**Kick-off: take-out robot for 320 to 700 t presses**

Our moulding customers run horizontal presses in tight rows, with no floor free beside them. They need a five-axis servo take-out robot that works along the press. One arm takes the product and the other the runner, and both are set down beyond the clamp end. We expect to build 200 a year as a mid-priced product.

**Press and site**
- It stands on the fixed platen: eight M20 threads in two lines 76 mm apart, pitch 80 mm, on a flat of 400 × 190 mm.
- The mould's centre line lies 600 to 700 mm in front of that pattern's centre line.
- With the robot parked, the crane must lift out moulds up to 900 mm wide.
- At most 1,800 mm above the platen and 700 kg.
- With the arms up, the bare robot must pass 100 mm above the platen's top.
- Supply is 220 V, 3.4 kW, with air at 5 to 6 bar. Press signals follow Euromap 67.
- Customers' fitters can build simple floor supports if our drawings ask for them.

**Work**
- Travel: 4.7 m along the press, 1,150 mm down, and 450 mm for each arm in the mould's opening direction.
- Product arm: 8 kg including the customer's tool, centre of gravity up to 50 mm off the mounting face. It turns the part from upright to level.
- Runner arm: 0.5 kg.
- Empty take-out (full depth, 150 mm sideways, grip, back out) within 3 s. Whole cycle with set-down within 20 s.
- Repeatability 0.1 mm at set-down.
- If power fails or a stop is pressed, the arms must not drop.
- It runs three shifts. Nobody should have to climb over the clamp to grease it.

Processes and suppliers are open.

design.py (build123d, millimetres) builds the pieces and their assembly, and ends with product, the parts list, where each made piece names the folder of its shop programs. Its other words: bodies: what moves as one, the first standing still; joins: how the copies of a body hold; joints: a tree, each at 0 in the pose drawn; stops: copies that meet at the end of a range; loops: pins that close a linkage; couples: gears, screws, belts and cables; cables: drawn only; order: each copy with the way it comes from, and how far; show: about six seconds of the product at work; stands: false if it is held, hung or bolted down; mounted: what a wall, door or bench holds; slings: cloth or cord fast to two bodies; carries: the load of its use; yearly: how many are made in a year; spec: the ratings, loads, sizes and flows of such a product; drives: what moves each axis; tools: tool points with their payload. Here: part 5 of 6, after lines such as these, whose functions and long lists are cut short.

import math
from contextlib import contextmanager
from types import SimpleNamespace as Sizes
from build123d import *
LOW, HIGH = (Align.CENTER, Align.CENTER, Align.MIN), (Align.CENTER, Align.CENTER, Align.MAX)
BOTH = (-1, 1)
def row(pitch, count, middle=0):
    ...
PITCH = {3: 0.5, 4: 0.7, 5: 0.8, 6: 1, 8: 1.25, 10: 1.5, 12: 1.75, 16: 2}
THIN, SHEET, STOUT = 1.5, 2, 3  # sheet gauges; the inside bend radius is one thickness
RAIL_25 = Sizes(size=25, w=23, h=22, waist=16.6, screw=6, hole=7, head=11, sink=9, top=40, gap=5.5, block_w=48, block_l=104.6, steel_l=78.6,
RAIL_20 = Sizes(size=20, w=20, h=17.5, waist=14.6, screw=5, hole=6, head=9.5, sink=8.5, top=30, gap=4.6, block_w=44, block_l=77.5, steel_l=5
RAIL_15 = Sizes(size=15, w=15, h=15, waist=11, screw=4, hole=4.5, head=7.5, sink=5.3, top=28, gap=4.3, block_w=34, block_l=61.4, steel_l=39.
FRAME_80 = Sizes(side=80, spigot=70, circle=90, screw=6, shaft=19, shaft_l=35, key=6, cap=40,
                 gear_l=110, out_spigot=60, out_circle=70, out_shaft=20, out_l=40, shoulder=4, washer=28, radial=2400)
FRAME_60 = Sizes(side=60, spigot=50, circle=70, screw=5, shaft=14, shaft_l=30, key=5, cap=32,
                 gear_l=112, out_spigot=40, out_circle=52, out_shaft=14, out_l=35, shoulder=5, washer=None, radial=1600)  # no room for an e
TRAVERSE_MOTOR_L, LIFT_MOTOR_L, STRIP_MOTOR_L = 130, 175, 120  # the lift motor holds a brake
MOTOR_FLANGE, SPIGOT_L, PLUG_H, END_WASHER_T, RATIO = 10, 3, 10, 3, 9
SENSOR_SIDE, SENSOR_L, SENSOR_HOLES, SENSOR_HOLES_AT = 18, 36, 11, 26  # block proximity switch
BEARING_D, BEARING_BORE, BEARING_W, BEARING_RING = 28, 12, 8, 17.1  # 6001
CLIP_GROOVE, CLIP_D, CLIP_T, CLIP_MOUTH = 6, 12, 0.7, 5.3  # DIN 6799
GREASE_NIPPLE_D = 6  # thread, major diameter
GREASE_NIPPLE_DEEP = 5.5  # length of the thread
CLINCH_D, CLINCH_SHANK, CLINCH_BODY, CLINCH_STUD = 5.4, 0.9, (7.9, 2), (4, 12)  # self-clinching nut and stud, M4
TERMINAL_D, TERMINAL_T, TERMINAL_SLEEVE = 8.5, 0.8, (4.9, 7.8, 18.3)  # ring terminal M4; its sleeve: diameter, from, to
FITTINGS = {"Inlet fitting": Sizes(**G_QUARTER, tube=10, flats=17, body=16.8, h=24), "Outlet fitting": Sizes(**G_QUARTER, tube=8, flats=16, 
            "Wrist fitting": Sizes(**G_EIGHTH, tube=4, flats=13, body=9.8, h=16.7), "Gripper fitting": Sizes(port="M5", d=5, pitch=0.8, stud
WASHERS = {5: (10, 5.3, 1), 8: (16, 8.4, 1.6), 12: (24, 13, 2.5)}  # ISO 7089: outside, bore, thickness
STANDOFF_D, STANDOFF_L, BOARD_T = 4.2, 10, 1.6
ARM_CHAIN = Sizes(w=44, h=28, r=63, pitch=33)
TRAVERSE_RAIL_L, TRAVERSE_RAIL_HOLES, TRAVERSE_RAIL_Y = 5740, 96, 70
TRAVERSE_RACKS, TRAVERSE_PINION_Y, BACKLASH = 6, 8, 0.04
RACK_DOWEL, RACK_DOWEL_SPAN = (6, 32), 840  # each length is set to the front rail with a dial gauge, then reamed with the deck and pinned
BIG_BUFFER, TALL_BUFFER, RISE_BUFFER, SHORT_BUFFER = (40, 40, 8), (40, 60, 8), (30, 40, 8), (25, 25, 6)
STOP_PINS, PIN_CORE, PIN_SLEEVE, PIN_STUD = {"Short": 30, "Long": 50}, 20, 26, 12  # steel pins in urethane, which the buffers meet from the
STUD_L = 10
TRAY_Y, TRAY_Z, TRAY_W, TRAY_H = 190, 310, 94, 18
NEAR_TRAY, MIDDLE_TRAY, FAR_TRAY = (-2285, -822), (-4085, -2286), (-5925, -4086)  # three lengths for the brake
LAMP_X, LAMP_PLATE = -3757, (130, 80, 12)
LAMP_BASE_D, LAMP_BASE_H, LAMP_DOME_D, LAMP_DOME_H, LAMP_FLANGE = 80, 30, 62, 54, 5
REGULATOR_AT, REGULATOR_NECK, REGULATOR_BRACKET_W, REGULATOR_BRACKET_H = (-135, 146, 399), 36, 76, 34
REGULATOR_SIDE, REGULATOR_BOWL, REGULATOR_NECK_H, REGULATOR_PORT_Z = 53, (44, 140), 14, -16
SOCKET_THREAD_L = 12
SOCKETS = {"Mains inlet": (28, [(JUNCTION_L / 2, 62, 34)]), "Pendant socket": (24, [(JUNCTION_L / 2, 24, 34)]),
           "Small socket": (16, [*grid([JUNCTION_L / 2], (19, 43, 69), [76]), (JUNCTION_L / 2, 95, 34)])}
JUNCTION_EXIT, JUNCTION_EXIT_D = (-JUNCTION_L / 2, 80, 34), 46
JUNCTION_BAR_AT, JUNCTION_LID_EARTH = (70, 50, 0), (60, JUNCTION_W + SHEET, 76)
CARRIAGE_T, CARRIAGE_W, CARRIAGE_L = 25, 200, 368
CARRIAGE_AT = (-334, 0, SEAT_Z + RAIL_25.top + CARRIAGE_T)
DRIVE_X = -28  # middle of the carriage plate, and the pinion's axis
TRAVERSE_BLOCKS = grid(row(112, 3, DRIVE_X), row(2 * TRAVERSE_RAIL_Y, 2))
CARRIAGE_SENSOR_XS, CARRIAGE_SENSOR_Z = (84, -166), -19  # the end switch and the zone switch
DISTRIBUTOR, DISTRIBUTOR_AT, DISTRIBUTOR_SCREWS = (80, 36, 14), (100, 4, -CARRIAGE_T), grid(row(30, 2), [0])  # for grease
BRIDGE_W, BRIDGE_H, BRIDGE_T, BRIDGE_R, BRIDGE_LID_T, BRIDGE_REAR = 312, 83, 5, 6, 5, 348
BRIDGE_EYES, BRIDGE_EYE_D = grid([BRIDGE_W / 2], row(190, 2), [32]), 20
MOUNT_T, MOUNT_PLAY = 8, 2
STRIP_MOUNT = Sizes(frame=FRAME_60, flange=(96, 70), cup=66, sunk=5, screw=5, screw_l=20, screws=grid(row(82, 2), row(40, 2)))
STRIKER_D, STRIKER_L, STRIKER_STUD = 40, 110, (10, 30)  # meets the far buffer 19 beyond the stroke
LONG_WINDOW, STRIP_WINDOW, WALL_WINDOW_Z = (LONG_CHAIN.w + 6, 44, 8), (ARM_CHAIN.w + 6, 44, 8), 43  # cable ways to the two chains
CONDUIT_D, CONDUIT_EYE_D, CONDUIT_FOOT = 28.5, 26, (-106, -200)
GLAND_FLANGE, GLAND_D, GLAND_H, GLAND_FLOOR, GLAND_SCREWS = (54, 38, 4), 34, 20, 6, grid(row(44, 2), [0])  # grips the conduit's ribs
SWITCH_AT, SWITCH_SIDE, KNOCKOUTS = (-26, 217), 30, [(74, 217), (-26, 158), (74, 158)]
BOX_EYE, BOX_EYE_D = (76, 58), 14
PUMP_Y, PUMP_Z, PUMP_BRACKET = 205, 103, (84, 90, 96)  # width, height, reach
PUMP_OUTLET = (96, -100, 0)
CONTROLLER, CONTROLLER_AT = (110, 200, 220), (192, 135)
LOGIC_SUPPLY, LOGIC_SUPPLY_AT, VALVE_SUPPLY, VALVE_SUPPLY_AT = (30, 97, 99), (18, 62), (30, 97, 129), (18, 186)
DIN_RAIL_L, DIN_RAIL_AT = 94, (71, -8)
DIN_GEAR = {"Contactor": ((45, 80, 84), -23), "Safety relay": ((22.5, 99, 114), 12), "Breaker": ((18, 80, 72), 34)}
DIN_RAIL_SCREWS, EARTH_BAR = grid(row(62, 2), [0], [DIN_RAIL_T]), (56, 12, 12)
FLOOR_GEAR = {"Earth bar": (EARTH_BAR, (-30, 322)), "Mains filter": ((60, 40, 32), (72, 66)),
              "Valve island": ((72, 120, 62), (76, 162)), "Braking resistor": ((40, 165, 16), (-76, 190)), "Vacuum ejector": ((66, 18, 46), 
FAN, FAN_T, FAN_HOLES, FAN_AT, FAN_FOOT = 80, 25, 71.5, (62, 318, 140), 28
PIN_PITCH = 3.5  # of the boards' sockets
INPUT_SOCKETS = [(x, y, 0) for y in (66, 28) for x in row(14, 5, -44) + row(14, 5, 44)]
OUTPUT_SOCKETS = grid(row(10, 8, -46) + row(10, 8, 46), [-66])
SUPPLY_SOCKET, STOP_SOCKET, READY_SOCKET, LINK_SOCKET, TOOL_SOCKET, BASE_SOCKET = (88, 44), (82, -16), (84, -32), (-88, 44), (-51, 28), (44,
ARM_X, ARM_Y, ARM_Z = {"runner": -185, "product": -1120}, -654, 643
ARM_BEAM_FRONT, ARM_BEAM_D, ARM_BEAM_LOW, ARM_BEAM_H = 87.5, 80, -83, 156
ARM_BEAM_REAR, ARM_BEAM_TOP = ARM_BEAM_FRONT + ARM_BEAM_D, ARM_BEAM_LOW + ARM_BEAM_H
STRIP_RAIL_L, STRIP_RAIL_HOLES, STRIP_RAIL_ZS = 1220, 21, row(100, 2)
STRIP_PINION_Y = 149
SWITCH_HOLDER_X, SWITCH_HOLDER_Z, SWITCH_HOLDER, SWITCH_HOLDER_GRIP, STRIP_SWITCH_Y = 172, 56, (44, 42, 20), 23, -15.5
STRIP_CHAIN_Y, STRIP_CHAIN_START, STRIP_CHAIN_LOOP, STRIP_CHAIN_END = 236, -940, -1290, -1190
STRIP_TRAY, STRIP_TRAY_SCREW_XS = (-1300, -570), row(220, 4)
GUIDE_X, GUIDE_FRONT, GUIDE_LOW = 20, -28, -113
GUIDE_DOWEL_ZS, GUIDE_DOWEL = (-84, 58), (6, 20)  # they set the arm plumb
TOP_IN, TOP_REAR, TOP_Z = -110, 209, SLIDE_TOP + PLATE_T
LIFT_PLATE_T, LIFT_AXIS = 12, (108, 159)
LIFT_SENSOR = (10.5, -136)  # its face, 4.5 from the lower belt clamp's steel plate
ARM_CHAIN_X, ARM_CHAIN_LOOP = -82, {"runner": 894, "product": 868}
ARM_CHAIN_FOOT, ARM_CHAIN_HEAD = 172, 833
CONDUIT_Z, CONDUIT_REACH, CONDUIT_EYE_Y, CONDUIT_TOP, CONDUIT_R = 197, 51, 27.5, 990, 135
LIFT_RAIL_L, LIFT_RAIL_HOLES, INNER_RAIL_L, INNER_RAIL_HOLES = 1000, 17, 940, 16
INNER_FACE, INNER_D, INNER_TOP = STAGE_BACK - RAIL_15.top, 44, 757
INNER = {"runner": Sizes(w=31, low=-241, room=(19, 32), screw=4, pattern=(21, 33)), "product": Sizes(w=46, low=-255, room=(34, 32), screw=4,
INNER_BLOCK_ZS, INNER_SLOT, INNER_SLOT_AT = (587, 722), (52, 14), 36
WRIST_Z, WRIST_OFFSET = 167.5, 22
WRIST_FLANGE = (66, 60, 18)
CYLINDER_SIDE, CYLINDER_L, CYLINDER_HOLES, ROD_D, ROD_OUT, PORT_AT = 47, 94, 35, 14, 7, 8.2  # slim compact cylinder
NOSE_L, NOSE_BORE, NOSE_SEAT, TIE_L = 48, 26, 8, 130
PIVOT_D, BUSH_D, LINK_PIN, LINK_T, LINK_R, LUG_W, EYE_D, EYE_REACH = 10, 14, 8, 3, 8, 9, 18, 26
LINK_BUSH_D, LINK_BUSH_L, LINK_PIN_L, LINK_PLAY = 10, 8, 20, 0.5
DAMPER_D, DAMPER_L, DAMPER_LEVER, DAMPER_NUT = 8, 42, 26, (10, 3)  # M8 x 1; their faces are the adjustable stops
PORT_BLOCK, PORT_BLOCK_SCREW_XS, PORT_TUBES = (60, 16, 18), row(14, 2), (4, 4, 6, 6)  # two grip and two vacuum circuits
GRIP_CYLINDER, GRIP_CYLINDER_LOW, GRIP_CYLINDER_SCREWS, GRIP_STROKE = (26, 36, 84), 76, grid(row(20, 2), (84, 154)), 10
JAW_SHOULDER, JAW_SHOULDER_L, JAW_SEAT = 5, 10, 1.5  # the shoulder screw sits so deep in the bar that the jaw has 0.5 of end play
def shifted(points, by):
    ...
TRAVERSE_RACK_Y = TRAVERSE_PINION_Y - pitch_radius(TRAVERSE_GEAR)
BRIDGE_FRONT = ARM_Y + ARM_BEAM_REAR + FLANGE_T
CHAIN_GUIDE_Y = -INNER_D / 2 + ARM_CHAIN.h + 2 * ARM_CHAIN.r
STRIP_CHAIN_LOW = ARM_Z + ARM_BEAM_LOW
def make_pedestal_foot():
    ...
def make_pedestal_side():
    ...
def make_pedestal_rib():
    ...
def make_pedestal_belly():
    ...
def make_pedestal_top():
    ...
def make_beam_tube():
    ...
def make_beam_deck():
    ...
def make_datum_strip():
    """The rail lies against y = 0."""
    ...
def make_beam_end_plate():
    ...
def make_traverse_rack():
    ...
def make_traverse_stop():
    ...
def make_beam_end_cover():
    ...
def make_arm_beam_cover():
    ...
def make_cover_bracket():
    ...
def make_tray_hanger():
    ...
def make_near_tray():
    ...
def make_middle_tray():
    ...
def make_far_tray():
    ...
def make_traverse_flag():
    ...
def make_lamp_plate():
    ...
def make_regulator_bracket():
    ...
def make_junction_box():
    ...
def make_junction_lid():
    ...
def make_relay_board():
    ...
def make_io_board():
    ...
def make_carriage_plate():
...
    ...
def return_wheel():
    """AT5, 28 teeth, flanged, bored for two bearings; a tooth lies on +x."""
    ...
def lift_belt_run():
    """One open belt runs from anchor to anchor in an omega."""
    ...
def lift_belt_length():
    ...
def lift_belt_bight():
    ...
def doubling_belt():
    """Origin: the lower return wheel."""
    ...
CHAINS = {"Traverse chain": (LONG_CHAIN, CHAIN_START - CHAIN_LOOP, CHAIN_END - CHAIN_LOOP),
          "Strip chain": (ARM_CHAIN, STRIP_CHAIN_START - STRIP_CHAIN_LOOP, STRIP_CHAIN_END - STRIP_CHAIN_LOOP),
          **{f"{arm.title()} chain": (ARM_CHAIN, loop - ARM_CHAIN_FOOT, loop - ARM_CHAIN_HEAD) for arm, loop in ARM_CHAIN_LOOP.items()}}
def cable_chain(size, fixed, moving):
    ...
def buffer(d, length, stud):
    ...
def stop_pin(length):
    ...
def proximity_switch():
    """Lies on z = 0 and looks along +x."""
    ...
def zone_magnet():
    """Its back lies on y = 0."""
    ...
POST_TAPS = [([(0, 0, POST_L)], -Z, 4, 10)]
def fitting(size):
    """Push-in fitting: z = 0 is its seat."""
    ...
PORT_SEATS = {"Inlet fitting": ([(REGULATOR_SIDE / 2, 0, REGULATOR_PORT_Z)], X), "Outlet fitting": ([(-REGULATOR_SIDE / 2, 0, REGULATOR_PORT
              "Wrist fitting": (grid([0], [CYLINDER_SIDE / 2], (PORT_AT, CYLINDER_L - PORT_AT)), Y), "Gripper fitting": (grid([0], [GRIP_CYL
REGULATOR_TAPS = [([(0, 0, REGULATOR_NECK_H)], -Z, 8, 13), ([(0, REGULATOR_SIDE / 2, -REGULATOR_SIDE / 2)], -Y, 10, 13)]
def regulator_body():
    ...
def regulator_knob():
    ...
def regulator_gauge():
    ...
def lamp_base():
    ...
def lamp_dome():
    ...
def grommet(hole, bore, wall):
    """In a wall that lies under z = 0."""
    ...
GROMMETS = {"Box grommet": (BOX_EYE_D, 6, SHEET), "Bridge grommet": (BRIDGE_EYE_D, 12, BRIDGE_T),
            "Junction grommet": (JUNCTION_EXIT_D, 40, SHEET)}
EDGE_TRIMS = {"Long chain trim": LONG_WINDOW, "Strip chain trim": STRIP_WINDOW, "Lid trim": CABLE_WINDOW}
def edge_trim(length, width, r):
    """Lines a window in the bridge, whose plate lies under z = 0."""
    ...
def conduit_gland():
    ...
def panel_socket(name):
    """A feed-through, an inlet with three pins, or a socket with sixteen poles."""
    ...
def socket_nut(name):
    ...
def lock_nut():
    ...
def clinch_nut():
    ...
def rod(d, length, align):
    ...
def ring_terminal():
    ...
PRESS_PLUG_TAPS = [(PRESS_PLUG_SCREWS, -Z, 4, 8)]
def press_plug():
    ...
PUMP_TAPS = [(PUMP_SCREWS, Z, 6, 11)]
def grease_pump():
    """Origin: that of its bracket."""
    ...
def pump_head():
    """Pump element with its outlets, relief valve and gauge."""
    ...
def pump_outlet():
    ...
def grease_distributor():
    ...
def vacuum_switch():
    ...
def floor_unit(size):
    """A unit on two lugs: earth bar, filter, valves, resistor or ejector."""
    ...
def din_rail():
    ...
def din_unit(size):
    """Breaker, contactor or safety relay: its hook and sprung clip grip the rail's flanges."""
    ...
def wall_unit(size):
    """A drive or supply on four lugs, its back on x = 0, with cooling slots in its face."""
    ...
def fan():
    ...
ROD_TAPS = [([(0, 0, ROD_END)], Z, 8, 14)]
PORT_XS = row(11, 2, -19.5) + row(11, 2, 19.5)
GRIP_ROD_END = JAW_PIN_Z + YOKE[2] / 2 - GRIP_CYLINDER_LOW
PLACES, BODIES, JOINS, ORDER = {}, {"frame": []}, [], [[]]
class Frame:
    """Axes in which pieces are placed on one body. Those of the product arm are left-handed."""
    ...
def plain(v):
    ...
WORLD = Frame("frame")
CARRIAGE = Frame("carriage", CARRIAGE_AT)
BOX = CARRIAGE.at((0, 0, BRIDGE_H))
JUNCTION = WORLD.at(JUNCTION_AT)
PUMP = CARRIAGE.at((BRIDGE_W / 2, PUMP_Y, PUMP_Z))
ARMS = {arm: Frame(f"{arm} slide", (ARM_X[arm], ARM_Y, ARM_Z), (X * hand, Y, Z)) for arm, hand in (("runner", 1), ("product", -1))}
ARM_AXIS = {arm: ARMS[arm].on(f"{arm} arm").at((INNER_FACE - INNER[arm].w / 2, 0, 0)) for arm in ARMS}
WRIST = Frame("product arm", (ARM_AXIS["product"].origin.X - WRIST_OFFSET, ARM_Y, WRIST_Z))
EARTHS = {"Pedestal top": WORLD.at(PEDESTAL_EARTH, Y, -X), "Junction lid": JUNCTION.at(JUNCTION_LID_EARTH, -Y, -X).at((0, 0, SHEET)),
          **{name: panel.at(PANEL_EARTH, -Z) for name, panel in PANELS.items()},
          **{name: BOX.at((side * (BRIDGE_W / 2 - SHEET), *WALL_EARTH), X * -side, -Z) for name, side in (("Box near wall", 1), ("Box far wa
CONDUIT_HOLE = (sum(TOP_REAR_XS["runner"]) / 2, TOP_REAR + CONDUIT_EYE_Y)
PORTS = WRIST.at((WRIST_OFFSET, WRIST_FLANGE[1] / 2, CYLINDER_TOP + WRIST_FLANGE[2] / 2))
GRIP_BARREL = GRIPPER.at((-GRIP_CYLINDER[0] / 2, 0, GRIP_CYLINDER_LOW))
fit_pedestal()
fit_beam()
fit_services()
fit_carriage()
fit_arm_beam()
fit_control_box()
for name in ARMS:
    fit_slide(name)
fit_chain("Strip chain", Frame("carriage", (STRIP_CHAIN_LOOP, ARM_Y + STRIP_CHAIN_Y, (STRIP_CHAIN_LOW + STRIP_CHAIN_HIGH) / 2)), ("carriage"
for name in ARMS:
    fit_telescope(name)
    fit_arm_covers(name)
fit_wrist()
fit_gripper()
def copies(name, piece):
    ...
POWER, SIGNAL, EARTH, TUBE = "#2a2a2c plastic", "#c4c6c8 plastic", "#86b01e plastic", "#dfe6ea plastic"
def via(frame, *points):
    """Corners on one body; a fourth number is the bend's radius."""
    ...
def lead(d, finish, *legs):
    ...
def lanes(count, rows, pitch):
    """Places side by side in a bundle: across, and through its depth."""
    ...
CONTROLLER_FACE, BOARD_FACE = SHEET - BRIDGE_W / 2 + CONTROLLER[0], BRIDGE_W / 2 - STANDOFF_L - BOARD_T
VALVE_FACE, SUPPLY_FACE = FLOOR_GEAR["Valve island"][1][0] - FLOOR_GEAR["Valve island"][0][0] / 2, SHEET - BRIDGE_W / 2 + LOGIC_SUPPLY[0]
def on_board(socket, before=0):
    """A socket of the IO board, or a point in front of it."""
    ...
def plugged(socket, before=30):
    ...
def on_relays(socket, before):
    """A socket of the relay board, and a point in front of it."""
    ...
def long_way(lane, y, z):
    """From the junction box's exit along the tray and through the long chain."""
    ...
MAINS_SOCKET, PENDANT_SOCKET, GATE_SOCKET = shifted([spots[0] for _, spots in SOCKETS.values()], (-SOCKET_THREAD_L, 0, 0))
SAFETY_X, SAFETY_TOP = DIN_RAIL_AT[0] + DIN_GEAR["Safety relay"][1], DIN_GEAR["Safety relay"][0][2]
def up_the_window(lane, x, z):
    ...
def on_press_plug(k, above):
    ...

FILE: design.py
def wire_base():
    lead(10, POWER, via(JUNCTION, MAINS_SOCKET, (70, 62, 34)), long_way(-27, 72, 26), up_the_window(-27, 12, 135), via(BOX, (105, 20, 135), (105, 20, 72)))
    lead(8, SIGNAL, via(JUNCTION, PENDANT_SOCKET, (85, 24, 34), (50, 56, 44)), long_way(-9, 72, 43), up_the_window(-9, 0, 70), via(BOX, (CONTROLLER_FACE, TRAY_Y - 9, 70)))
    lead(8, TUBE, via(WORLD.at(REGULATOR_AT), (-REGULATOR_SIDE / 2 - FITTINGS["Outlet fitting"].h, 0, REGULATOR_PORT_Z)), via(WORLD, (-300, REGULATOR_AT[1], REGULATOR_AT[2] + REGULATOR_PORT_Z)),
         via(JUNCTION, (240, 69, 76), (70, 69, 76), (0, 88, 60)), long_way(27, 88, 43), up_the_window(27, -4, 35), via(BOX, (VALVE_FACE, TRAY_Y + 27, 35)))
    lead(9, SIGNAL, via(JUNCTION, *on_relays("IO board", 76)), long_way(14, 88, 26), up_the_window(14, 14, 170), via(BOX, *plugged(BASE_SOCKET, 70)[::-1]))
    lead(6, SIGNAL, via(JUNCTION, *on_relays("safety relay", 52), (-20, 62, 42)), long_way(2, 80, 34), up_the_window(2, 14, 150), via(BOX, (SAFETY_X, -2, 150), (SAFETY_X, -2, SAFETY_TOP)))
    for k, (d, socket) in enumerate(((7, "press signals"), (6, "press stops"))):
        plug, board_end = on_press_plug(k, 60), on_relays(socket, 44)
        lead(d, SIGNAL, via(JUNCTION, *plug, *board_end[::-1]))
    lead(4, SIGNAL, via(JUNCTION, *on_press_plug(2, 44), (60, 46, 56), (90, 24, 41), shifted([PENDANT_SOCKET], (0, 0, 7))[0]))  # stop button to the press
    lead(4, SIGNAL, via(JUNCTION, shifted([PENDANT_SOCKET], (0, 0, -7))[0], (100, 24, 27), (90, 44, 27), *on_relays("pendant", 34)[::-1]))
    lead(4, SIGNAL, via(JUNCTION, GATE_SOCKET, (100, GATE_SOCKET[1], GATE_SOCKET[2]), (94, 50, 80), *on_relays("gate", 38)[::-1]))
    lead(4, SIGNAL, via(JUNCTION, *on_relays("lamp", 45), (-85, 63, 34), (JUNCTION_EXIT[0] - 30, 63, 34)),
         via(WORLD, (NEAR_TRAY[1] - 160, 100, TRAY_Z + 2), (LAMP_X, 100, TRAY_Z + 2), (LAMP_X, 70, 345), (LAMP_X, LAMP_BASE_D / 2, 345)))


def wire_earth():
    d, _, end = TERMINAL_SLEEVE
    terminal = lambda name: via(EARTHS[name], (end, 0, d / 2), (end + 22, 0, d / 2))
    junction, bridge = JUNCTION.at(JUNCTION_BAR_AT).at((0, 0, SHEET)), BOX.at(FLOOR_GEAR["Earth bar"][1])
    bar = lambda frame, k, above: via(frame, (row(9, 6)[k], 0, EARTH_BAR[2] + above), (row(9, 6)[k], 0, EARTH_BAR[2]))
    for legs in ((via(JUNCTION, shifted([MAINS_SOCKET], (0, -8, 0))[0]), bar(junction, 5, 20)),
                 (terminal("Junction lid"), via(JUNCTION, (20, 96, 90), (65, 44, 90)), bar(junction, 2, 50)),
                 (terminal("Pedestal top"), via(JUNCTION, (-200, 80, 51), (-90, 80, 51), (20, 58, 66)), bar(junction, 1, 52)),
                 (bar(junction, 0, 28)[::-1], via(JUNCTION, (20, 97, 40)), long_way(-18, 97, 34), up_the_window(-18, -16, 20), via(BOX, (-26, 286, 40)), bar(bridge, 2, 28)),
                 (terminal("Box far wall"), bar(bridge, 0, 18)),
                 (terminal("Box near wall"), via(BOX, (124, 332, 30), (10, 332, 30)), bar(bridge, 5, 18)),
                 (terminal("Box door"), via(BOX, (-76, 330, 64)), bar(bridge, 1, 52)),
                 (terminal("Box front"), via(BOX, (122, -62, 22), (122, 327, 22), (10, 327, 36)), bar(bridge, 4, 26)),
                 (via(BOX, (CONTROLLER_FACE, 286, 84), (-20, 286, 84)), bar(bridge, 3, 72))):
        lead(3.5, EARTH, *legs)


def wire_box():
    for d, finish, *points in (
            (8, POWER, (105, -30, 72), (105, -30, 150), (94, 66, 150), (94, 66, 32)),  # breaker to filter
            (8, POWER, (52, 72, 32), (52, 72, 120), (50, 8, 120), (50, 8, 84)),  # filter to contactor
            (8, POWER, (44, -30, 84), (44, -30, 160), (44, 104, 160), (CONTROLLER_FACE, 104, 160)),  # contactor to the drives
            (5, POWER, (68, 78, 32), (68, 78, 88), (-96, 78, 88), (-96, 30, 88), (SUPPLY_FACE, 30, 88)),  # filter to logic supply
            (5, POWER, (78, 78, 32), (78, 78, 178), (-96, 78, 178), (-96, 30, 178), (SUPPLY_FACE, 30, 178)),  # filter to valve supply
            (5, SIGNAL, (SUPPLY_FACE, 50, 60), (-96, 50, 60), (-96, 192 - CONTROLLER[1] / 2, 60)),  # 24 V to the controller
            (5, SIGNAL, (SUPPLY_FACE, 30, 228), (-96, 30, 228), (-96, 74, 228), (70, 74, 228), *plugged(SUPPLY_SOCKET, 45)[::-1]),  # 24 V to the IO board
            *[(d, SIGNAL, *plugged(socket, BOARD_FACE - CONTROLLER_FACE))  # between IO board and controller: link, drives ready, brakes
              for d, socket in ((7, LINK_SOCKET), (4, READY_SOCKET), (4, OUTPUT_SOCKETS[13]), (4, OUTPUT_SOCKETS[14]))],
            (5, SIGNAL, *plugged(STOP_SOCKET, BOARD_FACE - SAFETY_X), (SAFETY_X, 30, 160), (SAFETY_X, 30, SAFETY_TOP)),  # safety relay: supply and STOP rail
            (5, SIGNAL, (SAFETY_X, 14, SAFETY_TOP), (SAFETY_X, 14, 190), (20, 100, 190), (CONTROLLER_FACE, 100, 190)),  # its two channels to the drives
            (3, SIGNAL, (SAFETY_X, -42, SAFETY_TOP), (SAFETY_X, -42, 132), (58, -42, 132), (58, -42, 84)),  # its feedback from the contactor
            (5, POWER, (CONTROLLER_FACE, 280, 56), (-16, 280, 56), (-16, 262, 10), (-56, 262, 10)),  # braking resistor
            (7, POWER, (DRIVE_X, 58, 92), (DRIVE_X, 84, 92), (4, 100, 92), (4, 150, 92), (CONTROLLER_FACE, 150, 92)),  # traverse motor
            (5, POWER, (DRIVE_X, 58, 124), (DRIVE_X, 80, 124), (-16, 100, 124), (-16, 150, 124), (CONTROLLER_FACE, 150, 124)),  # its encoder
            *[(3, SIGNAL, *plugged(socket, 56), (88, y, 92), (88, y, 62)) for socket, y in zip(OUTPUT_SOCKETS, row(-18, 6, FLOOR_GEAR["Valve island"][1][1]))],  # valves
            (4, SIGNAL, *plugged(OUTPUT_SOCKETS[7]), (112, 130, 126), (64, -16, 128), (64, -16, 84)),  # contactor coil
            *[(2, POWER, *plugged((OUTPUT_SOCKETS[6][0] + pin, OUTPUT_SOCKETS[6][1]), 22 + pin), (118 - pin, 330 - pin, 118), (FAN_AT[0] + FAN / 2, 330 - pin, 118)) for pin in row(PIN_PITCH, 2)],  # fan
            (3, SIGNAL, *plugged(INPUT_SOCKETS[9], 40), (104, SWITCH_AT[0], 224), (BRIDGE_W / 2 - 25, SWITCH_AT[0], 224)),  # vacuum switch
            (3, SIGNAL, *plugged(INPUT_SOCKETS[10], 44), (100, 274, 46)),  # the second ejector's own switch
            (4, TUBE, (100, 250, 46), (100, 250, 96), (114, 90, 200), (108, SWITCH_AT[0], 210), (BRIDGE_W / 2 - 25, SWITCH_AT[0], 210)),  # the vacuum switch's tube, from the first ejector
            *[(6, TUBE, (56 + 14 * k, 204, 62), (56 + 14 * k, 204, 88), (56 + 14 * k, y, 88), (56 + 14 * k, y, 46)) for k, (_, y) in enumerate(FLOOR_GEAR["Vacuum ejector"][1:])]):
        lead(d, finish, via(BOX, *points))
    lead(5, POWER, via(BOX, *plugged(OUTPUT_SOCKETS[15], 26), (118, BOX_EYE[0], BOX_EYE[1])), via(PUMP, (20, BOX_EYE[0] - PUMP_Y, BRIDGE_H + BOX_EYE[1] - PUMP_Z), (53, -116, 38)))

def pipe_grease():
    outlet, (x, y, z), (length, width, height) = PUMP.at(PUMP_OUTLET), DISTRIBUTOR_AT, DISTRIBUTOR
    level, face = z - height / 2, TRAVERSE_RAIL_Y - RAIL_25.block_w / 2 + 0.5
    for port, side in zip(row(24, 2), (1, -1)):
        lead(4, TUBE, via(outlet, (port, 0, -36), (port, 0, -70)), via(CARRIAGE, (184 + 4 * side, 92, -16), (172 + 4 * side, y + 8 * side, level), (x + length / 2, y + 8 * side, level)))
    caps = [bx + (RAIL_25.steel_l + RAIL_25.block_l) / 4 for bx, _, _ in TRAVERSE_BLOCKS[::2]]
    for side in BOTH:  # to the inner sides of the blocks' end caps, round the pinion's hub
        edge = y + side * width / 2
        lead(4, TUBE, via(CARRIAGE, (caps[2], edge, level), (caps[2], side * face, level)))
        lead(4, TUBE, via(CARRIAGE, (x - length / 2, y + 12 * side, level), (caps[1], y + 12 * side, level), (caps[1], side * face, level)))
        lead(4, TUBE, via(CARRIAGE, (x - length / 2, y + 6 * side, level), (caps[1] - 4, y + 6 * side, level), (-4, TRAVERSE_PINION_Y + 26 * side, level),
                          (caps[0], TRAVERSE_PINION_Y + 26 * side, level), (caps[0], side * face, level)))
    lead(4, TUBE, via(CARRIAGE, (x, y - width / 2, level), (x, TRAVERSE_RACK_Y, level), (x - 24, TRAVERSE_RACK_Y, level - 5)))  # drips on the rack's teeth


def to_inputs(k, pin=0):
    """From the bridge up through the cable window to the IO board's inputs."""
    socket, y = (INPUT_SOCKETS[k][0] - pin, INPUT_SOCKETS[k][1]), 236 + 8 * k + pin
    return via(BOX, (18, y, pin - 50), (18, y, on_board(socket)[2]), *plugged(socket, 40)[::-1])


def wire_switches():
    back, side, eye = SENSOR_L - SENSOR_HOLES_AT, CARRIAGE_W / 2 + SENSOR_SIDE / 2, BRIDGE_EYES[1]
    near, far = CARRIAGE_SENSOR_XS
    lead(3, SIGNAL, via(CARRIAGE, (near, side, CARRIAGE_SENSOR_Z + back), (near + 12, side, -3), (172, side, -3), (172, eye[1], eye[2]), (100, eye[1], eye[2])), to_inputs(0))
    for pin in (0, PIN_PITCH):  # the zone switch is a plain contact: one lead to the input's pin, one to 0 V
        x, y = far + 6 - pin, TRAY_Y - 35 + pin
        lead(2, SIGNAL, via(CARRIAGE, (far, side + pin, CARRIAGE_SENSOR_Z + back), (x, side + pin, 30 + pin), (x, y, 44 + pin), (-60, y, 30 + pin)), to_inputs(1, pin))
    x, over = SWITCH_HOLDER_X, SWITCH_HOLDER_Z + (SWITCH_HOLDER[2] + SENSOR_SIDE) / 2
    starts = {arm: via(datum.on("carriage"), (x, ARM_BEAM_FRONT + STRIP_SWITCH_Y + back, over), (x, ARM_BEAM_REAR + 12, over), (x - 10, ARM_BEAM_REAR + 5, 50)) for arm, datum in ARMS.items()}
    lead(3, SIGNAL, starts["runner"], via(CARRIAGE, (168, BRIDGE_FRONT - 9, 136), (160, BRIDGE_FRONT + 14, 136), (160, BRIDGE_FRONT + 14, 32), (166, -eye[1], 32), (100, -eye[1], 32), (60, 100, 32)), to_inputs(2))
    lead(3, SIGNAL, starts["product"], via(CARRIAGE, (-250, BRIDGE_FRONT - 9, 136), (-200, ARM_Y + STRIP_CHAIN_Y - 18, 58), (-126, ARM_Y + STRIP_CHAIN_Y - 18, 58), (-126, 90, 64)), to_inputs(3))


def conduit(a=0, b=0, inside=0):
    return (via(CARRIAGE, (CONDUIT_FOOT[0] + a, CONDUIT_FOOT[1] + b, BRIDGE_H + GLAND_FLOOR - inside), (CONDUIT_FOOT[0] + a, CONDUIT_FOOT[1] + b, CONDUIT_TOP - CARRIAGE_AT[2] + b, CONDUIT_R))
            + via(ARMS["runner"], (CONDUIT_HOLE[0] + a, CONDUIT_HOLE[1] + b, CONDUIT_TOP - ARM_Z + b, CONDUIT_R), (CONDUIT_HOLE[0] + a, CONDUIT_HOLE[1] + b, CONDUIT_Z + GLAND_FLOOR - inside)))


def to_slide(arm, a, b):
    """Forward through the bridge, then by the conduit or the strip chain to the rear of the slide."""
    behind = via(CARRIAGE, (CONDUIT_FOOT[0] + a, 76, 40 + b))
    if arm == "runner":
        return behind + conduit(0.75 * a, 0.75 * b, 49 - b)
    inward = 2.5 + 0.75 * b  # clear of the nuts at the chain's ends
    y, low, r = ARM_Y + STRIP_CHAIN_Y + a, STRIP_CHAIN_LOW + ARM_CHAIN.h / 2 + inward, ARM_CHAIN.r - inward
    apex, fixed = STRIP_CHAIN_LOOP - r, Frame("carriage")
    return (behind + via(CARRIAGE, (CONDUIT_FOOT[0] + a, y, WALL_WINDOW_Z + b), (-BRIDGE_W / 2 - 30, y, WALL_WINDOW_Z + b))
            + via(fixed, (STRIP_TRAY[1] - 80, y, low), (apex, y, low, r), (apex, y, low + 2 * r, r))
            + via(ARMS[arm], (24 + b, STRIP_CHAIN_Y + a, low + 2 * r - ARM_Z), (24 + b, STRIP_CHAIN_Y + a, 125)))


def down_the_arm(arm, a, b, out):
    """Through the vertical chain and the inner arm, and out of its slot at the given height."""
    datum, r, x = ARMS[arm], ARM_CHAIN.r - 3 + 0.8 * b, ARM_CHAIN_X + a
    middle, top = CHAIN_GUIDE_Y - ARM_CHAIN.r - ARM_CHAIN.h / 2, ARM_CHAIN_LOOP[arm] + r
    return (via(datum, (x, 226, 144 - b), (x, middle + r, 144 - b)) + via(datum.on(f"{arm} stage"), (x, middle + r, top, r), (x, middle - r, top, r))
            + via(datum.on(f"{arm} arm"), (x, middle - r, ARM_CHAIN_HEAD - 4)) + via(ARM_AXIS[arm], (a, b, INNER_TOP + 12), (a, b, out + 60), (0, b - 6, out)))


def wire_arm(arm, first):
    datum, slot = ARMS[arm], INNER[arm].low + INNER_SLOT_AT
    plugs = [GUIDE_FRONT + FRAME_80.gear_l - z for z in plug_heights(FRAME_80, LIFT_MOTOR_L)]
    risers = [TOP_Z + MOUNT_T - STRIP_MOUNT.sunk + FRAME_60.gear_l - z for z in plug_heights(FRAME_60, STRIP_MOTOR_L)]
    on_top, front = LIFT_AXIS[1] + (FRAME_80.side + PLUG_H) / 2, STRIP_PINION_Y - (FRAME_60.side + PLUG_H) / 2 - 1
    drive, valve = (CONTROLLER_FACE, 200), (VALVE_FACE, 44)
    *inputs, tool_input = [(x, z, y) for x, y, z in map(on_board, [*INPUT_SOCKETS, TOOL_SOCKET])]
    lines = [(8, POWER, drive, via(datum, (58, 236, 135), (58, plugs[0], on_top), (LIFT_AXIS[0] - 9, plugs[0], on_top))),
             (6, POWER, drive, via(datum, (60, 252, 140), (60, plugs[1], on_top), (LIFT_AXIS[0] - 9, plugs[1], on_top))),
             (7, POWER, drive, via(datum, (60, 226, 122), (62, 78, 122), (0, front - 10, 150), (0, front, risers[0] - 9))),
             (6, POWER, drive, via(datum, (61, 226, 113), (62, 72, 113), (14, front - 10, 170), (16, front, risers[1] - 24), (9, front, risers[1]))),
             (3, SIGNAL, inputs[4 if arm == "runner" else 5], via(datum, (126, 226, 112), (126, 20, 112), (128, -49, 40), (72, -49, LIFT_SENSOR[1]), (LIFT_SENSOR[0] + SENSOR_L, -49, LIFT_SENSOR[1])))]
    if arm == "runner":
        barrel, ports, reeds, away = GRIP_BARREL, "Gripper fitting", {8: GRIP_CYLINDER[2] - 12}, 44
    else:
        barrel, ports, reeds, away = WRIST.at((WRIST_OFFSET, 0, NOSE_TOP)), "Wrist fitting", {6: CYLINDER_L - 27, 7: 27}, 56
    face = PORT_SEATS[ports][0][0][1]
    ends = [(z, 4, TUBE, valve, face + FITTINGS[ports].h) for _, _, z in PORT_SEATS[ports][0]] + [(z, 3, SIGNAL, inputs[k], face) for k, z in reeds.items()]
    tools = [(d, finish, source, (0, away + 4 * k), via(barrel, (0, away + 4 * k, z), (0, y, z))) for k, (z, d, finish, source, y) in enumerate(sorted(ends, reverse=True))]
    if arm == "product":  # two grip and two vacuum circuits, and the lead of the tool's switches
        sources = (valve, valve, (VALVE_FACE + 1, 30, 250), (VALVE_FACE + 1, 30, 274))
        tools += [(d, finish, source, (-x, WRIST_FLANGE[1] / 2 + PORT_BLOCK[1] / 2), via(PORTS, (x, PORT_BLOCK[1] / 2, PORT_BLOCK[2] / 2 + 8)))
                  for x, d, finish, source in ((0, 3.5, SIGNAL, tool_input), *zip(PORT_XS, PORT_TUBES, [TUBE] * 4, sources))]
    for (d, finish, source, outside, end), lane, out in zip(tools, lanes(len(tools), 2 + (len(tools) > 8), 7), row(5, len(tools), slot)):
        lines.append((d, finish, source, down_the_arm(arm, *lane, out) + via(ARM_AXIS[arm], (0, INNER_D / 2 + 2, out), (*outside, out)) + end))
    for k, ((d, finish, (x, z, *y), tail), lane) in enumerate(zip(lines, lanes(len(lines), 3, 8))):
        drop = (14 - 9 * (k // 2 % 5), y[0] if y else first + 10 * (k % 2) + 40 * (k // 10))
        lead(d, finish, via(BOX, (x, drop[1], z - 9 * (k // 2) * (x < 0)), (*drop, z - 9 * (k // 2) * (x < 0)), (*drop, lane[1] - 43)), to_slide(arm, *lane), tail)


wire_base()
wire_earth()
wire_box()
pipe_grease()
wire_switches()
lead(CONDUIT_D, "black plastic", conduit())
wire_arm("runner", 114)
wire_arm("product", 134)


def made(material, finish, *names):
    return {name: {"folder": name.lower().replace(" ", "_"), "material": material, "finish": finish} for name in names}


def bought(label, material, finish, grams, taps=(), **more):
    threads = [thread(d, p, Vector(p) + way * depth) for points, way, d, depth in taps for p in points] + more.pop("threads", [])
    return {"bought": label, "material": material, "finish": finish, "grams": grams, **({"threads": threads} if threads else {}), **more}


def thread(d, start, end, male=False, pitch=None):
    return {"male": male, "d": d, "pitch": pitch or PITCH[d], "from": plain(start), "to": plain(end)}


def stud(d, length=STUD_L, z=0, pitch=None):
    return [thread(d, (0, 0, z), (0, 0, z - length), True, pitch)]


def port_threads(*names):
    return [thread(FITTINGS[name].d, p, Vector(p) - PORT_SEATS[name][1] * (FITTINGS[name].stud + 2), pitch=FITTINGS[name].pitch) for name in names for p in PORT_SEATS[name][0]]


def guide(kind, rail, length, grams_a_metre, block_grams):
    label = f"profile rail and {'self-lubricating ' * (rail is RAIL_15)}carriages, size {rail.size}, {length} long"
    return {f"{kind} rail": bought(label, "bearing steel", "ground steel", round(grams_a_metre * length / 1000)),
            f"{kind} block": bought(label, "bearing steel", "blackened steel", block_grams, block_taps(rail))}


def servo(kind, label, case_grams, rotor_grams):
    return {f"{kind} motor case": bought(label, CASTING, BLACK, case_grams), f"{kind} motor rotor": bought(label, "steel C45", "steel", rotor_grams)}


def reducer(kind, size, grams):
    label = f"planetary reducer {RATIO}:1, frame {size.side}, keyed shaft {size.out_shaft} x {size.out_l}, reinforced output bearings for {size.radial} N at the shaft's end"
    return {f"{kind} reducer housing": bought(label, "steel C45", BLACK, grams[0], reducer_taps(size)), f"{kind} reducer input": bought(label, "steel C45", "steel", grams[1]),
            f"{kind} reducer output": bought(label, "steel C45", "steel", grams[2], shaft_taps(size))}


STEEL, SHEET_STEEL, ALUMINIUM, EXTRUSION, CASTING = "mild steel S235", "steel DC01", "aluminium 6061-T6", "aluminium 6063-T6", "aluminium A380"
WHITE, GREY, BLACK, BARE = "#f2f0ee paint", "#b4b4b6 paint", "#1c1c1e paint", "aluminium"
NYLON, ORANGE, BELT_GREY = "black plastic", "#e0701c plastic", "#b9b9bb plastic"
LAMP, REGULATOR = "signal lamp 24 V 2 W, yellow", "filter-regulator G1/4, 0.5 to 8.5 bar, with gauge"
GREASE_PUMP, LIFT_BELT = "electric grease pump 24 V 30 W, 1.5 l", f"timing belt AT5, 25 wide, polyurethane with high-flex steel cords, open, {lift_belt_length()} long"
WRIST_AIR, GRIP_AIR = "slim compact air cylinder 40 x 50, with two reed switches", "free-mount air cylinder 20 x 10, with a reed switch"
BRIGHT_SCREWS = ("Button", "Cap screw M4", "Cap screw M6x10")
SCREW_STANDARDS = {"Cap": "ISO4762", "Button": "ISO7380", "Sunk": "ISO10642", "Set": "ISO4026"}

PIECES = {
    **made(STEEL, WHITE, "Pedestal foot", "Pedestal side", "Pedestal rib", "Pedestal belly", "Pedestal top", "Beam end plate", "Datum strip",
           "Tray hanger", "Bridge channel", "Bridge lid", "Bridge flange", "Chain carrier", "Pump bracket"),
    **made("structural steel S355", WHITE, "Beam tube", "Beam deck"),
    **made(SHEET_STEEL, BLACK, "Traverse flag", "Strip flag"),
    **made(SHEET_STEEL, WHITE, "Cover bracket", "Near tray", "Middle tray", "Far tray", "Regulator bracket", "Junction box", "Junction lid", "Box near wall",
           "Box far wall", "Box front", "Box door", "Fan bracket", "Strip tray", "Motor hood", "Chain guide", "Runner slide cover", "Product slide cover",
           "Strip chain bracket", "Conduit bracket", "Stage cover", "Runner chain mast", "Product chain mast"),
    **made("ABS", "#f2f0ee plastic", "Beam end cover", "Arm beam cover"),
    **made("ABS V0", "#f2f0ee plastic", "Box roof"),
    **made(EXTRUSION, WHITE, "Arm beam", "Stage", "Runner inner arm", "Product inner arm"),
    **made(ALUMINIUM, GREY, "Traverse stop", "Carriage plate", "Lamp plate", "Switch holder"),
    **made(ALUMINIUM, BLACK, "Slide plate", "Guide plate", "Runner top plate", "Product top plate", "Lift plate", "Stage end plate", "Tool plate"),
    **made(ALUMINIUM, BARE, "Idler", "Pulley plate", "Belt anchor", "Striker", "Belt jaw", "Slide belt holder", "Arm belt holder", "Wrist flange",
           "Drive plate", "Strip drive plate", "Wrist nose", "Wrist cheek", "Wrist stop", "Wrist knuckle", "Gripper socket", "Gripper bar"),
    **made("steel C45", "steel", "Traverse rack", "Strip rack"),
    **made("steel C45", "blackened steel", "Traverse pinion", "Strip pinion"),
    **made("alloy steel 42CrMo4", "blackened steel", "Idler axle"),
    **made(STEEL, "zinc steel", "Large end washer", "Belt packer", "Belt clamp plate", "Locking bar"),
    **made("steel C45", "zinc steel", "Wrist link", "Gripper jaw", "Gripper yoke"),
    **made("FR4", "green plastic", "IO board", "Relay board"),
    **guide("Traverse", RAIL_25, TRAVERSE_RAIL_L, 3210, 690), **guide("Strip", RAIL_20, STRIP_RAIL_L, 2210, 300),
    **guide("Lift", RAIL_20, LIFT_RAIL_L, 2210, 300), **guide("Telescope", RAIL_15, INNER_RAIL_L, 1450, 180),
    **servo("Traverse", "AC servo motor 750 W, 220 V, 2.39 N m, 3000 rpm, 17-bit absolute encoder", 1900, 800),
    **servo("Lift", "AC servo motor 750 W, 220 V, 2.39 N m, 3000 rpm, 17-bit absolute encoder, 24 V brake of 2.5 N m", 2500, 1000),
    **servo("Strip", "AC servo motor 400 W, 220 V, 1.27 N m, 3000 rpm, 17-bit absolute encoder", 900, 350),
    **reducer("Large", FRAME_80, (1900, 300, 650)), **reducer("Small", FRAME_60, (1000, 150, 330)),
    "Lift pulley": bought("timing pulley AT5, 36 teeth, 25 wide, flanged, bore 20 with keyway and a recess for the end washer", ALUMINIUM, BARE, 180),
    "Return wheel": bought("toothed idler pulley AT5, 28 teeth, 25 wide, flanged, bored for two bearings 6001", ALUMINIUM, BARE, 70),
    "Lift belt": bought(LIFT_BELT, "TPU", BELT_GREY, 90), "Lift belt bight": bought(LIFT_BELT, "TPU", BELT_GREY, 38),
    "Doubling belt": bought("timing belt AT5, 25 wide, polyurethane with steel cords, endless, 2040 long", "TPU", BELT_GREY, 175),
    **{name: bought(f"cable chain {size.w} x {size.h}, R{size.r}, {round(fixed + moving + math.pi * size.r)} long", "PA6", NYLON,
                    round((fixed + moving + math.pi * size.r) * (size.w + size.h) / 130), flexible=True) for name, (size, fixed, moving) in CHAINS.items()},
    **{name: bought(f"urethane buffer {d} x {length}, 80 Shore A, M{m} stud", "TPU", ORANGE, grams, threads=stud(m))
       for name, (d, length, m), grams in (("Big buffer", BIG_BUFFER, 70), ("Tall buffer", TALL_BUFFER, 100), ("Rise buffer", RISE_BUFFER, 42), ("Short buffer", SHORT_BUFFER, 19))},
    **{f"{kind} stop {part}": bought(f"stop pin {PIN_SLEEVE} x {length}, urethane on a steel core, M{PIN_STUD} stud", *rest, threads=threads) for kind, length in STOP_PINS.items()
       for part, *rest, threads in (("pin", "alloy steel 42CrMo4", "zinc steel", round(2.5 * length) + 5, stud(PIN_STUD)), ("sleeve", "TPU", ORANGE, round(0.26 * length), []))},
    **{name: bought(f"push-in pneumatic fitting {size.port}, {size.tube} mm tube, straight, 10 bar", "brass C360", "nickel", round(size.flats ** 2 * size.h / 220),
                    threads=stud(size.d, size.stud, pitch=size.pitch)) for name, size in FITTINGS.items()},
    "Proximity switch": bought("inductive proximity switch 18 x 18, 24 V NPN, 8 mm", "PBT-GF30", NYLON, 25),
    "Zone switch": bought("bistable magnetic switch 18 x 18, 24 V, 25 mm, keeps its state without power", "PBT-GF30", NYLON, 25),
    "Zone magnet": bought("actuating magnet for a bistable switch, in a plastic housing", "PBT-GF30", NYLON, 45),
    "Grease nipple": bought("grease nipple M6, DIN 71412 A, straight", "zinc steel", "zinc steel", 3.1, threads=stud(GREASE_NIPPLE_D, GREASE_NIPPLE_DEEP)),
    "Grease distributor": bought("progressive grease distributor, seven outlets for 4 mm tube", ALUMINIUM, BARE, 110),
    "Conduit gland": bought(f"flanged gland with a locking ring for corrugated conduit of {CONDUIT_D}", "PA6", NYLON, 12),
    "Cover post": bought("hexagon post M4 x 80, male and female", "free-cutting steel 11SMnPb30", "zinc steel", 34, POST_TAPS, threads=stud(4)),
    "Lamp base": bought(LAMP, "ABS", NYLON, 120), "Lamp dome": bought(LAMP, "PC", "#c9c81e plastic", 60),
    "Regulator body": bought(REGULATOR, CASTING, BARE, 420, REGULATOR_TAPS,
                             threads=stud(REGULATOR_NECK, REGULATOR_NECK_H, REGULATOR_NECK_H, 1.5) + port_threads("Inlet fitting", "Outlet fitting")),
    "Regulator knob": bought(REGULATOR, "acetal (POM)", NYLON, 25, threads=stud(8)), "Regulator gauge": bought(REGULATOR, "PC", ORANGE, 12, threads=stud(10)),
    "Regulator nut": bought("panel nut M36 x 1.5", "acetal (POM)", ORANGE, 7, threads=[thread(REGULATOR_NECK, (0, 0, 0), (0, 0, 8), pitch=1.5)]),
    **{name: bought(f"{label}, M{d} x 1", "PA6", NYLON, d // 2, threads=stud(d, SOCKET_THREAD_L, pitch=1))
       for (name, (d, _)), label in zip(SOCKETS.items(), ("panel mains inlet, three pins, 250 V 25 A", "keyed panel socket, 16 poles, 50 V", "panel cable gland"))},
    **{name: bought(f"grommet for a {hole} hole in a {wall} wall", "rubber EPDM", "black rubber", hole // 6) for name, (hole, _, wall) in GROMMETS.items()},
    **{name: bought(f"edge trim for {BRIDGE_T} mm plate, {2 * (a + b)} long", "rubber EPDM", "black rubber", (a + b) // 25) for name, (a, b, _) in EDGE_TRIMS.items()},
    "DIN rail": bought(f"DIN rail TH35 x 7.5, {DIN_RAIL_L} long", "galvanised steel DX51D", "zinc steel", 33),
    "Earth bar": bought("earth terminal bar, six ways, 63 A", "brass C360", "brass", 55),
    "Ring terminal": bought("insulated ring lug for an M4 stud and 2.5 mm2, with a raised barrel", "copper", "tin", 1),
    **{f"{name} nut": bought(f"panel nut M{d} x 1", "brass C360", "chrome", d // 4, threads=[thread(d, (0, 0, 0), (0, 0, 4), pitch=1)]) for name, (d, _) in SOCKETS.items()},
    "Press plug": bought("panel connector for the press lead, Euromap 67, 50 poles", "PC", "#cfccb4 plastic", 90, PRESS_PLUG_TAPS),
    "Grease pump": bought(GREASE_PUMP, "PA6-GF30", NYLON, 2600, PUMP_TAPS), "Pump head": bought(GREASE_PUMP, CASTING, BARE, 330), "Pump outlet": bought(GREASE_PUMP, CASTING, BARE, 70),
    "Vacuum switch": bought("digital vacuum switch 30 x 30, 24 V, with snap-in panel adapter", "PBT-GF30", NYLON, 40),
    "Controller": bought("five-axis servo drive and controller, 220 V 3.4 kVA, with two-channel safe torque off, dynamic brakes and a drives-ready contact", ALUMINIUM, "#3c3f44 paint", 4200),
    "Logic supply": bought("enclosed power supply 220 V to 24 V, 75 W", ALUMINIUM, BARE, 300),
    "Valve supply": bought("enclosed power supply 220 V to 24 V, 108 W", ALUMINIUM, BARE, 350),
    "Breaker": bought("circuit breaker, line and neutral, C20, 230 V, clips on a DIN rail", "PA6", "white plastic", 130),
    "Contactor": bought("contactor 25 A, 24 V coil, with a mirror contact, clips on a DIN rail", "PA6", "grey plastic", 480),
    "Safety relay": bought("two-channel safety relay, 24 V, PL d, with reset, feedback loop, and instant and delayed contacts, clips on a DIN rail", "PA6", "yellow plastic", 230),
    "Mains filter": bought("mains filter 250 V 20 A", SHEET_STEEL, "zinc steel", 170), "Braking resistor": bought("braking resistor 40 ohm 200 W, aluminium clad", ALUMINIUM, BARE, 260),
    "Valve island": bought("valve island with six 5/2 solenoid valves, 24 V 1 W, exhaust flow controls and pilot check valves", ALUMINIUM, BARE, 950),
    "Vacuum ejector": bought("vacuum ejector, nozzle 1.3, with filter, silencer and vacuum switch", "PBT-GF30", NYLON, 70),
    "Fan": bought("axial fan 80 x 80 x 25, 24 V 2 W, 64 m3/h", "PBT-GF30", NYLON, 85),
    "Wrist cylinder": bought(WRIST_AIR, EXTRUSION, BARE, 330, threads=port_threads("Wrist fitting")), "Wrist cylinder rod": bought(WRIST_AIR, "stainless steel 304", "steel", 115, ROD_TAPS),
    "Cylinder bolt": bought(f"mounting bolt for compact cylinders, M4 x {TIE_L}", "alloy steel 42CrMo4", "blackened steel", 14, threads=stud(4, 20, 20 - TIE_L)),
    "Wrist damper": bought("hydraulic shock absorber M8 x 1, 5 mm stroke, 4 J a stroke, with a fixed stop face", "steel C45", "nickel", 14, threads=stud(DAMPER_D, DAMPER_L, pitch=1)),
    "Damper nut": bought("lock nut for shock absorbers, M8 x 1", "steel C45", "nickel", 1, threads=[thread(DAMPER_D, (0, 0, 0), (0, 0, DAMPER_NUT[1]), pitch=1)]),
    "Link pin": bought(f"hinge pin {LINK_PIN} x {LINK_PIN_L}, with two grooves for E-clips", "steel C45", "steel", 7), "Link clip": {"bought": f"DIN6799 {CLIP_GROOVE}"},
    "Rod eye": bought("eye bolt M8 with a flat eye, bore 8", "steel C45", "zinc steel", 28, threads=stud(8, 12, EYE_REACH + 12)),
    "Pivot bush": bought("sintered bush 10 x 14 x 6", "sintered bronze", "bronze", 3), "Link bush": bought("wrapped bronze bush 8 x 10 x 8", "phosphor bronze", "bronze", 2),
    "Port block": bought("junction block with push-in fittings, two for 4 mm and two for 6 mm tube, and a four-pole M8 socket", ALUMINIUM, BARE, 48),
    "Grip cylinder": bought(GRIP_AIR, EXTRUSION, BARE, 170, threads=port_threads("Gripper fitting")), "Grip cylinder rod": bought(GRIP_AIR, "stainless steel 304", "steel", 35, threads=stud(5, z=GRIP_ROD_END)),
    "Shoulder screw": bought(f"shoulder screw {JAW_SHOULDER} x {JAW_SHOULDER_L}, M4, 12.9", "alloy steel 42CrMo4", "blackened steel", 4, threads=stud(4, 8)),
    "Bearing outer ring": {"bought": "BEARING 6001"}, "Bearing inner ring": {"bought": "BEARING 6001"},
    "Clinch nut": {"bought": "CLINCH M4"}, "Clinch stud": {"bought": "STUD M{}x{}".format(*CLINCH_STUD)}, "Striker stud": {"bought": "ROD M{}x{}".format(*STRIKER_STUD)},
    "Lock nut M4": {"bought": "ISO10511 M4"}, **{f"Washer M{d}": {"bought": f"ISO7089 M{d}"} for d in WASHERS}, "Standoff": {"bought": f"STANDOFF M3x{STANDOFF_L}"},
    **{name: {"bought": f"ISO2338 {name.split()[1]}"} for name in PLACES if name.startswith("Dowel")},
    **{name: {"bought": f"{SCREW_STANDARDS[name.split()[0]]} {name.split()[2]}", "finish": "zinc steel" if name.startswith(BRIGHT_SCREWS) else "blackened steel"}
       for name in PLACES if name.split()[0] in SCREW_STANDARDS},
}

if __name__ == "__main__":
    assembly = Compound(children=[
        *copies("Pedestal foot", make_pedestal_foot()),  # Pedestal foot
        *copies("Pedestal rib", make_pedestal_rib()),  # Pedestal rib
        *copies("Pedestal side", make_pedestal_side()),  # Pedestal side
        *copies("Pedestal belly", make_pedestal_belly()),  # Pedestal belly
        *copies("Pedestal top", make_pedestal_top()),  # Pedestal top
        *copies("Beam tube", make_beam_tube()),  # Beam tube
        *copies("Beam end plate", make_beam_end_plate()),  # Beam end plate
        *copies("Beam deck", make_beam_deck()),  # Beam deck
        *copies("Datum strip", make_datum_strip()),  # Datum strip
        *copies("Washer M12", ring(*WASHERS[12])),  # Washer M12
        *copies("Traverse rail", guide_rail(RAIL_25, TRAVERSE_RAIL_L, TRAVERSE_RAIL_HOLES)),  # Traverse rail
        *copies("Traverse rack", make_traverse_rack()),  # Traverse rack
        *copies("Dowel 6x32", dowel(*RACK_DOWEL)),  # Dowel 6x32
        *copies("Traverse block", guide_block(RAIL_25)),  # Traverse block
        *copies("Grease nipple", make_grease_nipple_nipple()),  # Grease nipple
        *copies("Traverse stop", make_traverse_stop()),  # Traverse stop
        *copies("Big buffer", buffer(*BIG_BUFFER)),  # Big buffer
        *copies("Cover bracket", make_cover_bracket()),  # Cover bracket
        *copies("Clinch nut", clinch_nut()),  # Clinch nut
        *copies("Beam end cover", make_beam_end_cover()),  # Beam end cover
        *copies("Traverse flag", make_traverse_flag()),  # Traverse flag
        *copies("Zone magnet", zone_magnet()),  # Zone magnet
        *copies("Tray hanger", make_tray_hanger()),  # Tray hanger
        *copies("Near tray", make_near_tray()),  # Near tray
        *copies("Middle tray", make_middle_tray()),  # Middle tray
        *copies("Far tray", make_far_tray()),  # Far tray
        *copies("Lamp plate", make_lamp_plate()),  # Lamp plate
        *copies("Lamp base", lamp_base()),  # Lamp base
        *copies("Lamp dome", lamp_dome()),  # Lamp dome
        *copies("Regulator bracket", make_regulator_bracket()),  # Regulator bracket
        *copies("Regulator body", regulator_body()),  # Regulator body
        *copies("Regulator knob", regulator_knob()),  # Regulator knob
        *copies("Regulator gauge", regulator_gauge()),  # Regulator gauge
        *copies("Regulator nut", ring(REGULATOR_NECK + 8, REGULATOR_NECK, 8)),  # Regulator nut
        *copies("Inlet fitting", fitting(FITTINGS["Inlet fitting"])),  # Inlet fitting
        *copies("Outlet fitting", fitting(FITTINGS["Outlet fitting"])),  # Outlet fitting
        *copies("Ring terminal", ring_terminal()),  # Ring terminal
        *copies("Junction box", make_junction_box()),  # Junction box
        *copies("Standoff", ring(STANDOFF_D, 3, STANDOFF_L)),  # Standoff
        *copies("Clinch stud", rod(*CLINCH_STUD, LOW)),  # Clinch stud
        *copies("Earth bar", floor_unit(FLOOR_GEAR["Earth bar"][0])),  # Earth bar
        *copies("Lock nut M4", lock_nut()),  # Lock nut M4
        *copies("Junction grommet", grommet(*GROMMETS["Junction grommet"])),  # Junction grommet
        *copies("Mains inlet", panel_socket("Mains inlet")),  # Mains inlet
        *copies("Mains inlet nut", socket_nut("Mains inlet")),  # Mains inlet nut
        *copies("Pendant socket", panel_socket("Pendant socket")),  # Pendant socket
        *copies("Pendant socket nut", socket_nut("Pendant socket")),  # Pendant socket nut
        *copies("Small socket", panel_socket("Small socket")),  # Small socket
        *copies("Small socket nut", socket_nut("Small socket")),  # Small socket nut
        *copies("Press plug", press_plug()),  # Press plug
        *copies("Relay board", make_relay_board()),  # Relay board
        *copies("Junction lid", make_junction_lid()),  # Junction lid
        *copies("Carriage plate", make_carriage_plate()),  # Carriage plate
        *copies("Grease distributor", grease_distributor()),  # Grease distributor
        *copies("Striker stud", rod(*STRIKER_STUD, HIGH)),  # Striker stud
        *copies("Striker", make_striker()),  # Striker
        *copies("Proximity switch", proximity_switch()),  # Proximity switch
        *copies("Zone switch", proximity_switch()),  # Zone switch
        *copies("Bridge channel", make_bridge_channel()),  # Bridge channel
        *copies("Bridge lid", make_bridge_lid()),  # Bridge lid
        *copies("Bridge flange", make_bridge_flange()),  # Bridge flange
        *copies("Bridge grommet", grommet(*GROMMETS["Bridge grommet"])),  # Bridge grommet
        *copies("Conduit gland", conduit_gland()),  # Conduit gland
        *copies("Lid trim", edge_trim(*EDGE_TRIMS["Lid trim"])),  # Lid trim
        *copies("Long chain trim", edge_trim(*EDGE_TRIMS["Long chain trim"])),  # Long chain trim
        *copies("Strip chain trim", edge_trim(*EDGE_TRIMS["Strip chain trim"])),  # Strip chain trim
        *copies("Chain carrier", make_chain_carrier()),  # Chain carrier
        *copies("Drive plate", make_drive_plate()),  # Drive plate
        *copies("Large reducer input", reducer_input(FRAME_80)),  # Large reducer input
        *copies("Large reducer output", reducer_output(FRAME_80)),  # Large reducer output
        *copies("Large reducer housing", reducer_housing(FRAME_80)),  # Large reducer housing
        *copies("Traverse pinion", make_traverse_pinion()),  # Traverse pinion
        *copies("Large end washer", make_large_end_washer()),  # Large end washer
        *copies("Washer M8", ring(*WASHERS[8])),  # Washer M8
        *copies("Traverse motor case", servo_case(FRAME_80, TRAVERSE_MOTOR_L)),  # Traverse motor case
        *copies("Traverse motor rotor", servo_rotor(FRAME_80, TRAVERSE_MOTOR_L)),  # Traverse motor rotor
        *copies("Traverse chain", cable_chain(*CHAINS["Traverse chain"])),  # Traverse chain
        *copies("Arm beam", make_arm_beam()),  # Arm beam
        *copies("Dowel 8x24", dowel(8, 24)),  # Dowel 8x24
        *copies("Strip rail", guide_rail(RAIL_20, STRIP_RAIL_L, STRIP_RAIL_HOLES)),  # Strip rail
        *copies("Strip rack", make_strip_rack()),  # Strip rack
        *copies("Strip tray", make_strip_tray()),  # Strip tray
        *copies("Strip block", guide_block(RAIL_20)),  # Strip block
        *copies("Long stop pin", stop_pin(STOP_PINS["Long"])),  # Long stop pin
        *copies("Long stop sleeve", ring(PIN_SLEEVE, PIN_CORE, STOP_PINS["Long"])),  # Long stop sleeve
        *copies("Switch holder", make_switch_holder()),  # Switch holder
        *copies("Arm beam cover", make_arm_beam_cover()),  # Arm beam cover

        *copies("Mains filter", floor_unit(FLOOR_GEAR["Mains filter"][0])),  # Mains filter
        *copies("Valve island", floor_unit(FLOOR_GEAR["Valve island"][0])),  # Valve island
        *copies("Braking resistor", floor_unit(FLOOR_GEAR["Braking resistor"][0])),  # Braking resistor
        *copies("Vacuum ejector", floor_unit(FLOOR_GEAR["Vacuum ejector"][0])),  # Vacuum ejector
        *copies("DIN rail", din_rail()),  # DIN rail
        *copies("Contactor", din_unit(DIN_GEAR["Contactor"][0])),  # Contactor
        *copies("Safety relay", din_unit(DIN_GEAR["Safety relay"][0])),  # Safety relay
        *copies("Breaker", din_unit(DIN_GEAR["Breaker"][0])),  # Breaker
        *copies("Fan bracket", make_fan_bracket()),  # Fan bracket
        *copies("Fan", fan()),  # Fan
        *copies("Box far wall", make_box_far_wall()),  # Box far wall
        *copies("Controller", wall_unit(CONTROLLER)),  # Controller
        *copies("Logic supply", wall_unit(LOGIC_SUPPLY)),  # Logic supply
        *copies("Valve supply", wall_unit(VALVE_SUPPLY)),  # Valve supply
        *copies("Box near wall", make_box_near_wall()),  # Box near wall
        *copies("Box grommet", grommet(*GROMMETS["Box grommet"])),  # Box grommet
        *copies("IO board", make_io_board()),  # IO board
        *copies("Vacuum switch", vacuum_switch()),  # Vacuum switch
        *copies("Box front", make_box_front()),  # Box front
        *copies("Box door", make_box_door()),  # Box door
        *copies("Box roof", make_box_roof()),  # Box roof
        *copies("Pump bracket", make_pump_bracket()),  # Pump bracket
        *copies("Grease pump", grease_pump()),  # Grease pump
        *copies("Pump head", pump_head()),  # Pump head
        *copies("Pump outlet", pump_outlet()),  # Pump outlet
        *copies("Slide plate", make_slide_plate()),  # Slide plate
        *copies("Guide plate", make_guide_plate()),  # Guide plate
        *copies("Dowel 6x20", dowel(*GUIDE_DOWEL)),  # Dowel 6x20
        *copies("Strip flag", make_strip_flag()),  # Strip flag
        *copies("Runner top plate", make_runner_top_plate()),  # Runner top plate
        *copies("Tall buffer", buffer(*TALL_BUFFER)),  # Tall buffer
        *copies("Locking bar", make_locking_bar()),  # Locking bar
        *copies("Strip drive plate", make_strip_drive_plate()),  # Strip drive plate
        *copies("Small reducer input", reducer_input(FRAME_60)),  # Small reducer input
        *copies("Small reducer output", reducer_output(FRAME_60)),  # Small reducer output
        *copies("Small reducer housing", reducer_housing(FRAME_60)),  # Small reducer housing
        *copies("Strip pinion", make_strip_pinion()),  # Strip pinion
        *copies("Washer M5", ring(*WASHERS[5])),  # Washer M5
        *copies("Short buffer", buffer(*SHORT_BUFFER)),  # Short buffer
        *copies("Rise buffer", buffer(*RISE_BUFFER)),  # Rise buffer
        *copies("Strip motor case", servo_case(FRAME_60, STRIP_MOTOR_L)),  # Strip motor case
        *copies("Strip motor rotor", servo_rotor(FRAME_60, STRIP_MOTOR_L)),  # Strip motor rotor
        *copies("Chain guide", make_chain_guide()),  # Chain guide
        *copies("Motor hood", make_motor_hood()),  # Motor hood
        *copies("Conduit bracket", make_conduit_bracket()),  # Conduit bracket
        *copies("Product top plate", make_product_top_plate()),  # Product top plate
        *copies("Strip chain bracket", make_strip_chain_bracket()),  # Strip chain bracket
        *copies("Strip chain", cable_chain(*CHAINS["Strip chain"])),  # Strip chain
        *copies("Stage", make_stage()),  # Stage
        *copies("Lift rail", guide_rail(RAIL_20, LIFT_RAIL_L, LIFT_RAIL_HOLES)),  # Lift rail
        *copies("Telescope rail", guide_rail(RAIL_15, INNER_RAIL_L, INNER_RAIL_HOLES)),  # Telescope rail
        *copies("Lift block", guide_block(RAIL_20)),  # Lift block
        *copies("Telescope block", guide_block(RAIL_15)),  # Telescope block
        *copies("Short stop pin", stop_pin(STOP_PINS["Short"])),  # Short stop pin
        *copies("Short stop sleeve", ring(PIN_SLEEVE, PIN_CORE, STOP_PINS["Short"])),  # Short stop sleeve
        *copies("Stage end plate", make_stage_end_plate()),  # Stage end plate
        *copies("Belt packer", make_belt_packer()),  # Belt packer
        *copies("Belt anchor", make_belt_anchor()),  # Belt anchor
        *copies("Pulley plate", make_pulley_plate()),  # Pulley plate
        *copies("Return wheel", return_wheel()),  # Return wheel
        *copies("Idler", make_idler()),  # Idler
        *copies("Bearing outer ring", ring(BEARING_D, BEARING_RING + 0.1, BEARING_W)),  # Bearing outer ring
        *copies("Bearing inner ring", ring(BEARING_RING, BEARING_BORE, BEARING_W)),  # Bearing inner ring
        *copies("Idler axle", make_idler_axle()),  # Idler axle
        *copies("Runner inner arm", make_runner_inner_arm()),  # Runner inner arm
        *copies("Runner chain mast", make_runner_chain_mast()),  # Runner chain mast
        *copies("Doubling belt", doubling_belt()),  # Doubling belt
        *copies("Arm belt holder", make_arm_belt_holder()),  # Arm belt holder
        *copies("Belt jaw", make_belt_jaw()),  # Belt jaw
        *copies("Lift plate", make_lift_plate()),  # Lift plate
        *copies("Lift pulley", lift_pulley()),  # Lift pulley
        *copies("Lift motor case", servo_case(FRAME_80, LIFT_MOTOR_L)),  # Lift motor case
        *copies("Lift motor rotor", servo_rotor(FRAME_80, LIFT_MOTOR_L)),  # Lift motor rotor
        *copies("Slide belt holder", make_slide_belt_holder()),  # Slide belt holder
        *copies("Lift belt", lift_belt_run()),  # Lift belt
        *copies("Lift belt bight", lift_belt_bight()),  # Lift belt bight
        *copies("Belt clamp plate", make_belt_clamp_plate()),  # Belt clamp plate
        *copies("Runner chain", cable_chain(*CHAINS["Runner chain"])),  # Runner chain
        *copies("Stage cover", make_stage_cover()),  # Stage cover
